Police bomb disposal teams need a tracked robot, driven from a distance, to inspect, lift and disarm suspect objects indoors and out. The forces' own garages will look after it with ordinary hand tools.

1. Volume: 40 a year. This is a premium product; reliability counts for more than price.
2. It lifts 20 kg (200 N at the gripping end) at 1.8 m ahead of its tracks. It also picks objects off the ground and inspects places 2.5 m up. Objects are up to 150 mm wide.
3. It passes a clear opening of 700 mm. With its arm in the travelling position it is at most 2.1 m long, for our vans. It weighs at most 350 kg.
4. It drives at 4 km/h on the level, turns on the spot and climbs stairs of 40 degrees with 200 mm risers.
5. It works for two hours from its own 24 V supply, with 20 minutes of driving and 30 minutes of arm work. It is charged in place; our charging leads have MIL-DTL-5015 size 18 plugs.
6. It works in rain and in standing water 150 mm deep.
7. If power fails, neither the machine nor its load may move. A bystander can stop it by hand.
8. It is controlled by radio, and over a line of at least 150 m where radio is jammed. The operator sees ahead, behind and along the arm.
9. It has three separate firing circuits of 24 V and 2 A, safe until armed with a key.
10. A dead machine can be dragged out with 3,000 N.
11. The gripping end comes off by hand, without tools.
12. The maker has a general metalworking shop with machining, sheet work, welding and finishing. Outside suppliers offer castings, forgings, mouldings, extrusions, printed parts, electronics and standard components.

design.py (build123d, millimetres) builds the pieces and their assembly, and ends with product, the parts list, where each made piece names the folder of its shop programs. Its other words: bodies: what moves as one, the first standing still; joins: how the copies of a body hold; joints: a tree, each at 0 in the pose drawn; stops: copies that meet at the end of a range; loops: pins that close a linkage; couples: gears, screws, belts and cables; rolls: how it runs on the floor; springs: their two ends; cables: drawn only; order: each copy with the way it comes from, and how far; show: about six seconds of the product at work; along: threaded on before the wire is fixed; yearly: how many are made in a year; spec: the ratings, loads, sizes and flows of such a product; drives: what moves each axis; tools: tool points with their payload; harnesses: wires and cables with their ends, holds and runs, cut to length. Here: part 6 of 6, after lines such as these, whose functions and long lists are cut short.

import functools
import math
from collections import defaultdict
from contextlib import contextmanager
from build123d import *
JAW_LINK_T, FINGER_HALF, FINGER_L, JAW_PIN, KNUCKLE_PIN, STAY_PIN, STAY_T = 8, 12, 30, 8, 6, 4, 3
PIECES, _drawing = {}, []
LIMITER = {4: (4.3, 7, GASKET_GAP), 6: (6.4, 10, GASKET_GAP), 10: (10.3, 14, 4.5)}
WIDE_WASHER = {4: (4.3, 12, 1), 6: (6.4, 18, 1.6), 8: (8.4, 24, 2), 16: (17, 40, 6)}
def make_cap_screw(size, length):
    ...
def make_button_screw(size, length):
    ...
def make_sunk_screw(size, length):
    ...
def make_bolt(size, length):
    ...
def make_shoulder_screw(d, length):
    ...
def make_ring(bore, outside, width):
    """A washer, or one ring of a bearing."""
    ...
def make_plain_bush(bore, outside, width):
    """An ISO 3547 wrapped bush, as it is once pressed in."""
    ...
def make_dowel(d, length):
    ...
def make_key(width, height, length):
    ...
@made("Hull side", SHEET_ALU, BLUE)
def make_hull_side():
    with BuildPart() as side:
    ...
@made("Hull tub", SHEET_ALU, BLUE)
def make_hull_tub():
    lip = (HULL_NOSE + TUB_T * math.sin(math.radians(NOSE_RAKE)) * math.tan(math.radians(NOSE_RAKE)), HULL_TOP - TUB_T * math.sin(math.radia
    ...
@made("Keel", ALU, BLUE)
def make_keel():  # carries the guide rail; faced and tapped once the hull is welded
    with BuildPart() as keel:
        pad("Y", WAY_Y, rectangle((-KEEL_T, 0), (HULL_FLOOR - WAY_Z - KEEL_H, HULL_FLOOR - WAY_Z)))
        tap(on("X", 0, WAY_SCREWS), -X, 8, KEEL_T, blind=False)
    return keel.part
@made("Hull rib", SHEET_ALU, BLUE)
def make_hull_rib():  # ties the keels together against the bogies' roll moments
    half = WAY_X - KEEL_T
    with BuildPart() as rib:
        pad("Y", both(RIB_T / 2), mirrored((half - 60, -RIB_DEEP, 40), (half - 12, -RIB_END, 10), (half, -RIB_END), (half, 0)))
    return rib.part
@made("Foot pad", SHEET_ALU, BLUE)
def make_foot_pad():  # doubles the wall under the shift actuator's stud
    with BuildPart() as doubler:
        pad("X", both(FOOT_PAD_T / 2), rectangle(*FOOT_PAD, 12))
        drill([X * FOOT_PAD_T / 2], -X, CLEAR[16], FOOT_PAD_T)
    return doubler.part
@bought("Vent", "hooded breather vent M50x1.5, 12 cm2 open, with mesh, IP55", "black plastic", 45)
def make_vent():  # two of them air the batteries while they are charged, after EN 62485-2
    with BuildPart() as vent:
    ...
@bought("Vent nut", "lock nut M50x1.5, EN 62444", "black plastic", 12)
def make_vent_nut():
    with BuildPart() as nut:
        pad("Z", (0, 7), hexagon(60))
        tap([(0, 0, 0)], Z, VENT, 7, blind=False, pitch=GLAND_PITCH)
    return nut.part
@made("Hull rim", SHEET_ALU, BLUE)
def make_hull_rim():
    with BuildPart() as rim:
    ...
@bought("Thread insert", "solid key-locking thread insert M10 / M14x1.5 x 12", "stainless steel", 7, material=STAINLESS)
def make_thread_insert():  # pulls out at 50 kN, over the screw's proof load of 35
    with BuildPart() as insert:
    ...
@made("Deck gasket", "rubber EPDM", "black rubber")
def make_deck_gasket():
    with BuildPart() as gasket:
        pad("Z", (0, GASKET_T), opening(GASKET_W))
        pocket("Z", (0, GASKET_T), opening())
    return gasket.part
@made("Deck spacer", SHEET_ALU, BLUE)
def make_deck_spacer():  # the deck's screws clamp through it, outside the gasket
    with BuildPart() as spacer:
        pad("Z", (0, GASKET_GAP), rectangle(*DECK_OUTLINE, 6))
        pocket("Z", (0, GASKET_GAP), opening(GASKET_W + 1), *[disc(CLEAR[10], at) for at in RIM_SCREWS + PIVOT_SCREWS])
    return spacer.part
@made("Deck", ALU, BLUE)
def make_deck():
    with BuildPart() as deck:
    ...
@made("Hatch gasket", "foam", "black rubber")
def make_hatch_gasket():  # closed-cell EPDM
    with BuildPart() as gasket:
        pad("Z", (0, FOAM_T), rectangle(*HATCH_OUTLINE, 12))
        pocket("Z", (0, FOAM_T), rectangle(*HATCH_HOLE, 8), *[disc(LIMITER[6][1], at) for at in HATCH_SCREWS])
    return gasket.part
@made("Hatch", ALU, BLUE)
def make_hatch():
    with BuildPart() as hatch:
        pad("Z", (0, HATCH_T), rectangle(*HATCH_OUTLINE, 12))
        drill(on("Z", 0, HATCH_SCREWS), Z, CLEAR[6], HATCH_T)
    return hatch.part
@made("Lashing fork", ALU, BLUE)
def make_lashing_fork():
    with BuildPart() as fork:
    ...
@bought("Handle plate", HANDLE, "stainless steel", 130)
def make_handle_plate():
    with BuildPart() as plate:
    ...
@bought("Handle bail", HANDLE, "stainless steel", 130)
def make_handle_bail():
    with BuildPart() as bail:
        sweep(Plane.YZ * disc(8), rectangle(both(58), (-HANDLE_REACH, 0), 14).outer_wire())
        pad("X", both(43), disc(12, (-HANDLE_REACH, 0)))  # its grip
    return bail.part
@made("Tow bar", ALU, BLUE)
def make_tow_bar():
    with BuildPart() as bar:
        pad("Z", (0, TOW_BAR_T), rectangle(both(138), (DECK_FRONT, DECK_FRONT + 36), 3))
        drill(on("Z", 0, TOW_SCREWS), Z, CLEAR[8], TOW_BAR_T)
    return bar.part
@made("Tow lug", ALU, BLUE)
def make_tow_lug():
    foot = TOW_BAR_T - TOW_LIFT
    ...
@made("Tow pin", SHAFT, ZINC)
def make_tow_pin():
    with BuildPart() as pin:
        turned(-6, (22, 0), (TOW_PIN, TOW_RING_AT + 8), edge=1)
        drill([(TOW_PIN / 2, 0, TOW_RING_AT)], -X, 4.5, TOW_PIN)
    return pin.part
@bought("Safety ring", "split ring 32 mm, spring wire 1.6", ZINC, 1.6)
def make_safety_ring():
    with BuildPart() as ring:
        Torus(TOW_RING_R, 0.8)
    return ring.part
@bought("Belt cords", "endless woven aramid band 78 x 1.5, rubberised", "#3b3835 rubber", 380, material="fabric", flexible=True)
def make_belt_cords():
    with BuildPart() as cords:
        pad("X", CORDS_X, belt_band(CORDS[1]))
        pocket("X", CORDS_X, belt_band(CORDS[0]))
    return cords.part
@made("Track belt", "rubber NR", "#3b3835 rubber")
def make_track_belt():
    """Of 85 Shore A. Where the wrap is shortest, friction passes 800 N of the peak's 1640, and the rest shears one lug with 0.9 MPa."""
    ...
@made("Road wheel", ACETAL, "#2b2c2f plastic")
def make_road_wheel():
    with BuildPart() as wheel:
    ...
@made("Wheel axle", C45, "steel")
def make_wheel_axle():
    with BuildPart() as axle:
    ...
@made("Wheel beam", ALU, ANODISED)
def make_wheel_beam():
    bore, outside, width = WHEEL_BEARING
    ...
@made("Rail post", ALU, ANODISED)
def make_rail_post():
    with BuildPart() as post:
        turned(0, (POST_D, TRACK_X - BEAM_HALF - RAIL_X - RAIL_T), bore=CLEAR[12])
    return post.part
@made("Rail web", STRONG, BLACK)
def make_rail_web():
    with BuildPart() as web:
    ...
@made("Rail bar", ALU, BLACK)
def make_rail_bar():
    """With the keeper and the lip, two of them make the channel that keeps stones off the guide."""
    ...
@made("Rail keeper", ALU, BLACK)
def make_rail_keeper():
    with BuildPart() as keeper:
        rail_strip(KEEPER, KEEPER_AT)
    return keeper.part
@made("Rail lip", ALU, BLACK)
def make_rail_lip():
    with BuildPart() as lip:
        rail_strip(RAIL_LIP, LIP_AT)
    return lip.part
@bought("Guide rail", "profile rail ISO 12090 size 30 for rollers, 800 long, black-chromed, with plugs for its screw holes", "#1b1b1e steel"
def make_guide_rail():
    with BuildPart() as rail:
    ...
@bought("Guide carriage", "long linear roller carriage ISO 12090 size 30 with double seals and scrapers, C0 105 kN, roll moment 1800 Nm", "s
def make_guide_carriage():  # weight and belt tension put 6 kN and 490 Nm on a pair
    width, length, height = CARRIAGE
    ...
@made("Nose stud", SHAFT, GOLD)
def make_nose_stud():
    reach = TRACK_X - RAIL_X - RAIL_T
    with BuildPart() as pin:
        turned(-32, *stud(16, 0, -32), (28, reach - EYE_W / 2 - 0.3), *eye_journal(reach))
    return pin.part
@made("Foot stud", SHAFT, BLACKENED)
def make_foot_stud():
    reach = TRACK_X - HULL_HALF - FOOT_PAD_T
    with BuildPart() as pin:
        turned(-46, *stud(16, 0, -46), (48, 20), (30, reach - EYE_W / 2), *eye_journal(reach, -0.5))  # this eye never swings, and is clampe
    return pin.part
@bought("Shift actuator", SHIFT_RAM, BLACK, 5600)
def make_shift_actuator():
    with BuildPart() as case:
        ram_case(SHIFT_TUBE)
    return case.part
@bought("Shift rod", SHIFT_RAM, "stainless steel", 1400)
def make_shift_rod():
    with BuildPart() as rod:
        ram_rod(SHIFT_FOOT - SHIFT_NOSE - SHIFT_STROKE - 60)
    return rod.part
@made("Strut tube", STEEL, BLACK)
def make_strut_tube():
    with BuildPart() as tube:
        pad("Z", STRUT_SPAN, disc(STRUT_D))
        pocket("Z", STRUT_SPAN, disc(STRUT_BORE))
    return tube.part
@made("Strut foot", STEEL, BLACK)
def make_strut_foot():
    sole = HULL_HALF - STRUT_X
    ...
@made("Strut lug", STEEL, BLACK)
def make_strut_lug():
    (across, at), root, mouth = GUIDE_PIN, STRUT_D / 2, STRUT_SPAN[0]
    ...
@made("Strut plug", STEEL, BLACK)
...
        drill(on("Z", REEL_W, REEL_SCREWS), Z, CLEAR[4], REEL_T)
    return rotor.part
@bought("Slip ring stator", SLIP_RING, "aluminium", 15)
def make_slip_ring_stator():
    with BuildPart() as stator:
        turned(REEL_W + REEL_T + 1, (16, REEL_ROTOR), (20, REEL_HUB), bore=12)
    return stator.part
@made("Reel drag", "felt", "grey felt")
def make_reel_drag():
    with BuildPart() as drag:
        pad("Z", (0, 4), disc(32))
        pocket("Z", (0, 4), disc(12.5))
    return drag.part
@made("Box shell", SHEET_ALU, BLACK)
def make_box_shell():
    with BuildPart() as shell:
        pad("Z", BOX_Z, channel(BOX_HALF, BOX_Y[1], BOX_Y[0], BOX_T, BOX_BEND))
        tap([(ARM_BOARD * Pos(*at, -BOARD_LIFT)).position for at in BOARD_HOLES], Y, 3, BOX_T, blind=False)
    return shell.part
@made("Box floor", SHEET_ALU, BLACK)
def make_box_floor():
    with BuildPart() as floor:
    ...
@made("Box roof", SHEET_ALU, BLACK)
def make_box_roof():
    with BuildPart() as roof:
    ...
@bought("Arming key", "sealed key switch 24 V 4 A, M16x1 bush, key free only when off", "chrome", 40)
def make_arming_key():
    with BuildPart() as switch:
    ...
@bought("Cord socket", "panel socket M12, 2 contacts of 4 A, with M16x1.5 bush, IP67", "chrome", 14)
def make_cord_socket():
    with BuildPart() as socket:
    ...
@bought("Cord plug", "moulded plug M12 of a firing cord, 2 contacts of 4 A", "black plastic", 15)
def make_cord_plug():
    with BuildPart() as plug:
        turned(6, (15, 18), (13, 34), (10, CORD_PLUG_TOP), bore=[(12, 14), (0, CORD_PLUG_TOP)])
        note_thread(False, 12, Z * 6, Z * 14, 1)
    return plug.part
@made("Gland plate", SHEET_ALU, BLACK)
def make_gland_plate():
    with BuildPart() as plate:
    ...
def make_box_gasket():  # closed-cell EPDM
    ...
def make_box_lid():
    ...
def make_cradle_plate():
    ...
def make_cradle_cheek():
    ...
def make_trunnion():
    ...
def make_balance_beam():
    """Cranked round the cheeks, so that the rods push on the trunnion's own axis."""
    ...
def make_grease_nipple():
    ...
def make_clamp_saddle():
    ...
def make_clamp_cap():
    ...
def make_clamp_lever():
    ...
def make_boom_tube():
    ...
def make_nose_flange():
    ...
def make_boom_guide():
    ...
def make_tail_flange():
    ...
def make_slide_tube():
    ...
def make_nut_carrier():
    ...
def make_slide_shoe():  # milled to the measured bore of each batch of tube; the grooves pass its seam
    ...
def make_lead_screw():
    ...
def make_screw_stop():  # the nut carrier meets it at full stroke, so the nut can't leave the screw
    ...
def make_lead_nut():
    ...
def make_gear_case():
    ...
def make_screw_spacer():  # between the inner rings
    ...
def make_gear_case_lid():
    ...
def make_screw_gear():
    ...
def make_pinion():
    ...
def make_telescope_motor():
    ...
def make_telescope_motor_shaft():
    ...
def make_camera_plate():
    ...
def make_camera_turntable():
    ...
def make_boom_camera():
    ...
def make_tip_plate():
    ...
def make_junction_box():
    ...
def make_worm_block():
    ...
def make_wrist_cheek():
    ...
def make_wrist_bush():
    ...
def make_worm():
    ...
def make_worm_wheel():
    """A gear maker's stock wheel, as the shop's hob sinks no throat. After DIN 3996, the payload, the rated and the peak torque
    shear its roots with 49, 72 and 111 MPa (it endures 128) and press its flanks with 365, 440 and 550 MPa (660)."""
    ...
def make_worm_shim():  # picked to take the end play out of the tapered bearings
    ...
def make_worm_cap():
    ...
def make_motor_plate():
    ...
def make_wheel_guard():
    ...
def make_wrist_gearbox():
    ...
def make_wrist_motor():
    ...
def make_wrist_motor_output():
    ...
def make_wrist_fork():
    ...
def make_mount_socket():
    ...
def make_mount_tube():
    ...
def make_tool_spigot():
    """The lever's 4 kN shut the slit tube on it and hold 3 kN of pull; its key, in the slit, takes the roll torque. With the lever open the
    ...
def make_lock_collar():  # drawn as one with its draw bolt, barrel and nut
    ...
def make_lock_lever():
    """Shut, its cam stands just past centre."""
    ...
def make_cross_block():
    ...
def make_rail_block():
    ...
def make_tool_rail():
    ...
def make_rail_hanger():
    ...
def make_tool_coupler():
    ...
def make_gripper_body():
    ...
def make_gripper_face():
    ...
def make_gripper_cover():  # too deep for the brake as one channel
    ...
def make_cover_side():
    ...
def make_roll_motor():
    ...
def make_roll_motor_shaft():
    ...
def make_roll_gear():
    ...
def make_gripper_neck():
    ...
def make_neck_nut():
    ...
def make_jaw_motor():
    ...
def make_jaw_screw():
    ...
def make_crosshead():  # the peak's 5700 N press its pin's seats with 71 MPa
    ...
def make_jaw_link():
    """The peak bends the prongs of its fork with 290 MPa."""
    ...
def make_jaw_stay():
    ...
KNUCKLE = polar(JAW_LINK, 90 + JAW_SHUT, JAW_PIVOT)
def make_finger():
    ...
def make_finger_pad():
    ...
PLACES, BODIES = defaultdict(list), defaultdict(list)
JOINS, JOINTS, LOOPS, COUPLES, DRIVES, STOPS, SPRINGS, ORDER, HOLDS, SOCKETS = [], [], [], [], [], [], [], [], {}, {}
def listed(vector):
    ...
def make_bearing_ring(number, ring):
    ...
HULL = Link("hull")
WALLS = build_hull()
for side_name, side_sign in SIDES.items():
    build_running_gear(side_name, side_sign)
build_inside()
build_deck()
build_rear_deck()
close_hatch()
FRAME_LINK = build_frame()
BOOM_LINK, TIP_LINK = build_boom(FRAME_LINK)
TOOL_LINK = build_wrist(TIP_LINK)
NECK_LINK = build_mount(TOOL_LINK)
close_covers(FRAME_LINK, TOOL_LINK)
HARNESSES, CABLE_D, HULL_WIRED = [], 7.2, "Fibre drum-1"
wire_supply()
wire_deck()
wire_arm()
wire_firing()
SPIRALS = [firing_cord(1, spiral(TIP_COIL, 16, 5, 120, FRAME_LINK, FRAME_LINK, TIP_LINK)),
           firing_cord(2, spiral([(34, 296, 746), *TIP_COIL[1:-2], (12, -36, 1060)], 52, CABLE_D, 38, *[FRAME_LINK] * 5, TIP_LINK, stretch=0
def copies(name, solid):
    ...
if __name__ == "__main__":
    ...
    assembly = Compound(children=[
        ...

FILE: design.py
        *copies("Shoulder rod", make_shoulder_rod()),  # Shoulder rod
        *copies("Cradle plate", make_cradle_plate()),  # Cradle plate
        *copies("Cradle cheek", make_cradle_cheek()),  # Cradle cheek
        *copies("Plain bush 10x12x10", make_plain_bush(10, 12, 10)),  # Plain bush 10x12x10
        *copies("Clamp saddle", make_clamp_saddle()),  # Clamp saddle
        *copies("Cap screw M8x22", make_cap_screw(8, 22)),  # Cap screw M8x22
        *copies("Apex pin", make_apex_pin()),  # Apex pin
        *copies("Trunnion", make_trunnion()),  # Trunnion
        *copies("Shoulder screw 10x20", make_shoulder_screw(10, 20)),  # Shoulder screw 10x20
        *copies("Balance beam", make_balance_beam()),  # Balance beam
        *copies("Grease nipple", make_grease_nipple()),  # Grease nipple
        *copies("Bolt M12x55", make_bolt(12, 55)),  # Bolt M12x55
        *copies("Elevation actuator", make_elevation_actuator()),  # Elevation actuator
        *copies("Elevation rod", make_elevation_rod()),  # Elevation rod

        *copies("Rod eye", make_rod_eye()),  # Rod eye
        *copies("Gimbal block", make_gimbal_block()),  # Gimbal block
        *copies("Plain bush 12x14x12", make_plain_bush(12, 14, 12)),  # Plain bush 12x14x12
        *copies("Shoulder screw 10x40", make_shoulder_screw(10, 40)),  # Shoulder screw 10x40
        *copies("Shoulder screw 12x40", make_shoulder_screw(12, 40)),  # Shoulder screw 12x40
        *copies("Shoulder screw 12x30", make_shoulder_screw(12, 30)),  # Shoulder screw 12x30
        *copies("Boom tube", make_boom_tube()),  # Boom tube
        *copies("Nose flange", make_nose_flange()),  # Nose flange
        *copies("Tail flange", make_tail_flange()),  # Tail flange
        *copies("Slide tube", make_slide_tube()),  # Slide tube
        *copies("Tip plate", make_tip_plate()),  # Tip plate
        *copies("Worm block", make_worm_block()),  # Worm block
        *copies("Bearing 30202 outer", make_bearing_ring("30202", "outer")),  # Bearing 30202 outer
        *copies("Bearing 30202 inner", make_bearing_ring("30202", "inner")),  # Bearing 30202 inner
        *copies("Worm shim", make_worm_shim()),  # Worm shim
        *copies("Worm cap", make_worm_cap()),  # Worm cap
        *copies("Sunk screw M5x16", make_sunk_screw(5, 16)),  # Sunk screw M5x16
        *copies("Worm", make_worm()),  # Worm
        *copies("Motor plate", make_motor_plate()),  # Motor plate
        *copies("Sunk screw M5x20", make_sunk_screw(5, 20)),  # Sunk screw M5x20
        *copies("Key 4x4x25", make_key(4, 4, 25)),  # Key 4x4x25
        *copies("Bolt M8x25", make_bolt(8, 25)),  # Bolt M8x25
        *copies("Boom guide", make_boom_guide()),  # Boom guide
        *copies("Nut carrier", make_nut_carrier()),  # Nut carrier
        *copies("Slide shoe", make_slide_shoe()),  # Slide shoe
        *copies("Lead screw", make_lead_screw()),  # Lead screw
        *copies("Lead nut", make_lead_nut()),  # Lead nut
        *copies("Screw stop", make_screw_stop()),  # Screw stop
        *copies("Cap screw M8x20", make_cap_screw(8, 20)),  # Cap screw M8x20
        *copies("Sunk screw M5x10", make_sunk_screw(5, 10)),  # Sunk screw M5x10
        *copies("Cap screw M5x35", make_cap_screw(5, 35)),  # Cap screw M5x35
        *copies("Gear case", make_gear_case()),  # Gear case
        *copies("Bearing 6001 outer", make_bearing_ring("6001", "outer")),  # Bearing 6001 outer
        *copies("Bearing 6001 inner", make_bearing_ring("6001", "inner")),  # Bearing 6001 inner
        *copies("Screw spacer", make_screw_spacer()),  # Screw spacer
        *copies("Bolt M8x20", make_bolt(8, 20)),  # Bolt M8x20
        *copies("Key 4x4x12", make_key(4, 4, 12)),  # Key 4x4x12
        *copies("Screw gear", make_screw_gear()),  # Screw gear
        *copies("Telescope motor", make_telescope_motor()),  # Telescope motor
        *copies("Telescope motor shaft", make_telescope_motor_shaft()),  # Telescope motor shaft
        *copies("Cap screw M5x30", make_cap_screw(5, 30)),  # Cap screw M5x30
        *copies("Pinion", make_pinion()),  # Pinion
        *copies("Wide washer M4", make_ring(*WIDE_WASHER[4])),  # Wide washer M4
        *copies("Gear case lid", make_gear_case_lid()),  # Gear case lid
        *copies("Clamp cap", make_clamp_cap()),  # Clamp cap
        *copies("Clamp lever", make_clamp_lever()),  # Clamp lever
        *copies("Cable clip", make_cable_clip()),  # Cable clip
        *copies("Camera plate", make_camera_plate()),  # Camera plate
        *copies("Camera turntable", make_camera_turntable()),  # Camera turntable
        *copies("Boom camera", make_boom_camera()),  # Boom camera
        *copies("Cap screw M5x16", make_cap_screw(5, 16)),  # Cap screw M5x16
        *copies("Wrist gearbox", make_wrist_gearbox()),  # Wrist gearbox
        *copies("Wrist motor output", make_wrist_motor_output()),  # Wrist motor output
        *copies("Wrist motor", make_wrist_motor()),  # Wrist motor
        *copies("Wheel guard", make_wheel_guard()),  # Wheel guard
        *copies("Junction box", make_junction_box()),  # Junction box
        *copies("Wrist cheek", make_wrist_cheek()),  # Wrist cheek
        *copies("Wrist bush", make_wrist_bush()),  # Wrist bush
        *copies("Worm wheel", make_worm_wheel()),  # Worm wheel
        *copies("Wrist fork", make_wrist_fork()),  # Wrist fork
        *copies("Shoulder screw 16x90", make_shoulder_screw(16, 90)),  # Shoulder screw 16x90
        *copies("Mount socket", make_mount_socket()),  # Mount socket
        *copies("Mount tube", make_mount_tube()),  # Mount tube
        *copies("Bolt M10x20", make_bolt(10, 20)),  # Bolt M10x20
        *copies("Lock collar", make_lock_collar()),  # Lock collar
        *copies("Lock lever", make_lock_lever()),  # Lock lever
        *copies("Gripper body", make_gripper_body()),  # Gripper body
        *copies("Jaw motor", make_jaw_motor()),  # Jaw motor
        *copies("Jaw screw", make_jaw_screw()),  # Jaw screw
        *copies("Sunk screw M4x16", make_sunk_screw(4, 16)),  # Sunk screw M4x16
        *copies("Gripper face", make_gripper_face()),  # Gripper face
        *copies("Roll motor", make_roll_motor()),  # Roll motor
        *copies("Roll motor shaft", make_roll_motor_shaft()),  # Roll motor shaft
        *copies("Gripper neck", make_gripper_neck()),  # Gripper neck
        *copies("Roll gear", make_roll_gear()),  # Roll gear
        *copies("Bearing 3206 outer", make_bearing_ring("3206", "outer")),  # Bearing 3206 outer
        *copies("Bearing 3206 inner", make_bearing_ring("3206", "inner")),  # Bearing 3206 inner
        *copies("Neck nut", make_neck_nut()),  # Neck nut
        *copies("Cap screw M5x20", make_cap_screw(5, 20)),  # Cap screw M5x20
        *copies("Crosshead", make_crosshead()),  # Crosshead
        *copies("Dowel 10x28", make_dowel(10, 28)),  # Dowel 10x28
        *copies("Jaw link", make_jaw_link()),  # Jaw link
        *copies("Dowel 8x50", make_dowel(8, 50)),  # Dowel 8x50
        *copies("Finger", make_finger()),  # Finger
        *copies("Finger pad", make_finger_pad()),  # Finger pad
        *copies("Dowel 6x24", make_dowel(6, 24)),  # Dowel 6x24
        *copies("Jaw stay", make_jaw_stay()),  # Jaw stay
        *copies("Dowel 4x40", make_dowel(4, 40)),  # Dowel 4x40
        *copies("Dowel 4x30", make_dowel(4, 30)),  # Dowel 4x30
        *copies("Cross block", make_cross_block()),  # Cross block
        *copies("Cap screw M6x65", make_cap_screw(6, 65)),  # Cap screw M6x65
        *copies("Tool spigot", make_tool_spigot()),  # Tool spigot
        *copies("Dowel 6x10", make_dowel(6, 10)),  # Dowel 6x10
        *copies("Rail block", make_rail_block()),  # Rail block
        *copies("Cap screw M8x45", make_cap_screw(8, 45)),  # Cap screw M8x45
        *copies("Cap screw M10x16", make_cap_screw(10, 16)),  # Cap screw M10x16
        *copies("Tool rail", make_tool_rail()),  # Tool rail
        *copies("Rail hanger", make_rail_hanger()),  # Rail hanger
        *copies("Tool coupler", make_tool_coupler()),  # Tool coupler
        *copies("Limiter M10", make_ring(*LIMITER[10])),  # Limiter M10
        *copies("Bolt M10x100", make_bolt(10, 100)),  # Bolt M10x100
        *copies("Button screw M5x16", make_button_screw(5, 16)),  # Button screw M5x16
        *copies("Box gasket", make_box_gasket()),  # Box gasket
        *copies("Limiter M4", make_ring(*LIMITER[4])),  # Limiter M4
        *copies("Box lid", make_box_lid()),  # Box lid
        *copies("Cap screw M4x10", make_cap_screw(4, 10)),  # Cap screw M4x10
        *copies("Gripper cover", make_gripper_cover()),  # Gripper cover
        *copies("Cover side", make_cover_side()),  # Cover side
        *copies("Bolt M6x12", make_bolt(6, 12)),  # Bolt M6x12
    ])

product = {
    "name": "Wheelbarrow Mk8 tracked bomb disposal robot",
    "yearly": 40,
    "pieces": PIECES,
    "bodies": BODIES,
    "joins": JOINS,
    "joints": JOINTS,
    "stops": STOPS,
    "loops": LOOPS,
    "couples": COUPLES,
    "springs": SPRINGS,
    "rolls": {"along": [0, -1, 0], "wheels": []},  # it rolls on its belts, which the road wheels ride in
    "drives": DRIVES,
    "tools": [{"on": "Gripper neck-1", "at": listed(NECK_LINK.point(0, 0, KNUCKLE[1] + FINGER_L / 2)), "payload_kg": 20}],
    "harnesses": HARNESSES,
    "cables": SPIRALS,
    "order": ORDER,
    "show": [{"move": {"roll": 300, "right track": 225, "left track": 225, "camera pan": 25, "boom camera pan": -20}, "seconds": 1.2},
             {"move": {"shoulder": 45, "boom": -15, "wrist": -40, "jaws": 24, "camera tilt": 15}, "seconds": 1.6},
             {"move": {"telescope": 400, "gripper roll": 90, "boom camera pan": 0}, "seconds": 1.2},
             {"move": {"jaws": 6}, "seconds": 0.5},
             {"move": {"shoulder": 0, "boom": -10, "telescope": 0, "wrist": -70, "gripper roll": 0, "camera pan": 0, "camera tilt": -10}, "seconds": 1.6},
             {"move": {"roll": 0, "right track": 0, "left track": 0}, "seconds": 1}],
    "spec": {"grams": 300000, "volts": 24,
             "loads": [{"on": "Gripper neck-1", "newtons": 200}, {"on": "Tow pin-1", "newtons": 3000, "way": [0, -1, 0]}]},
}
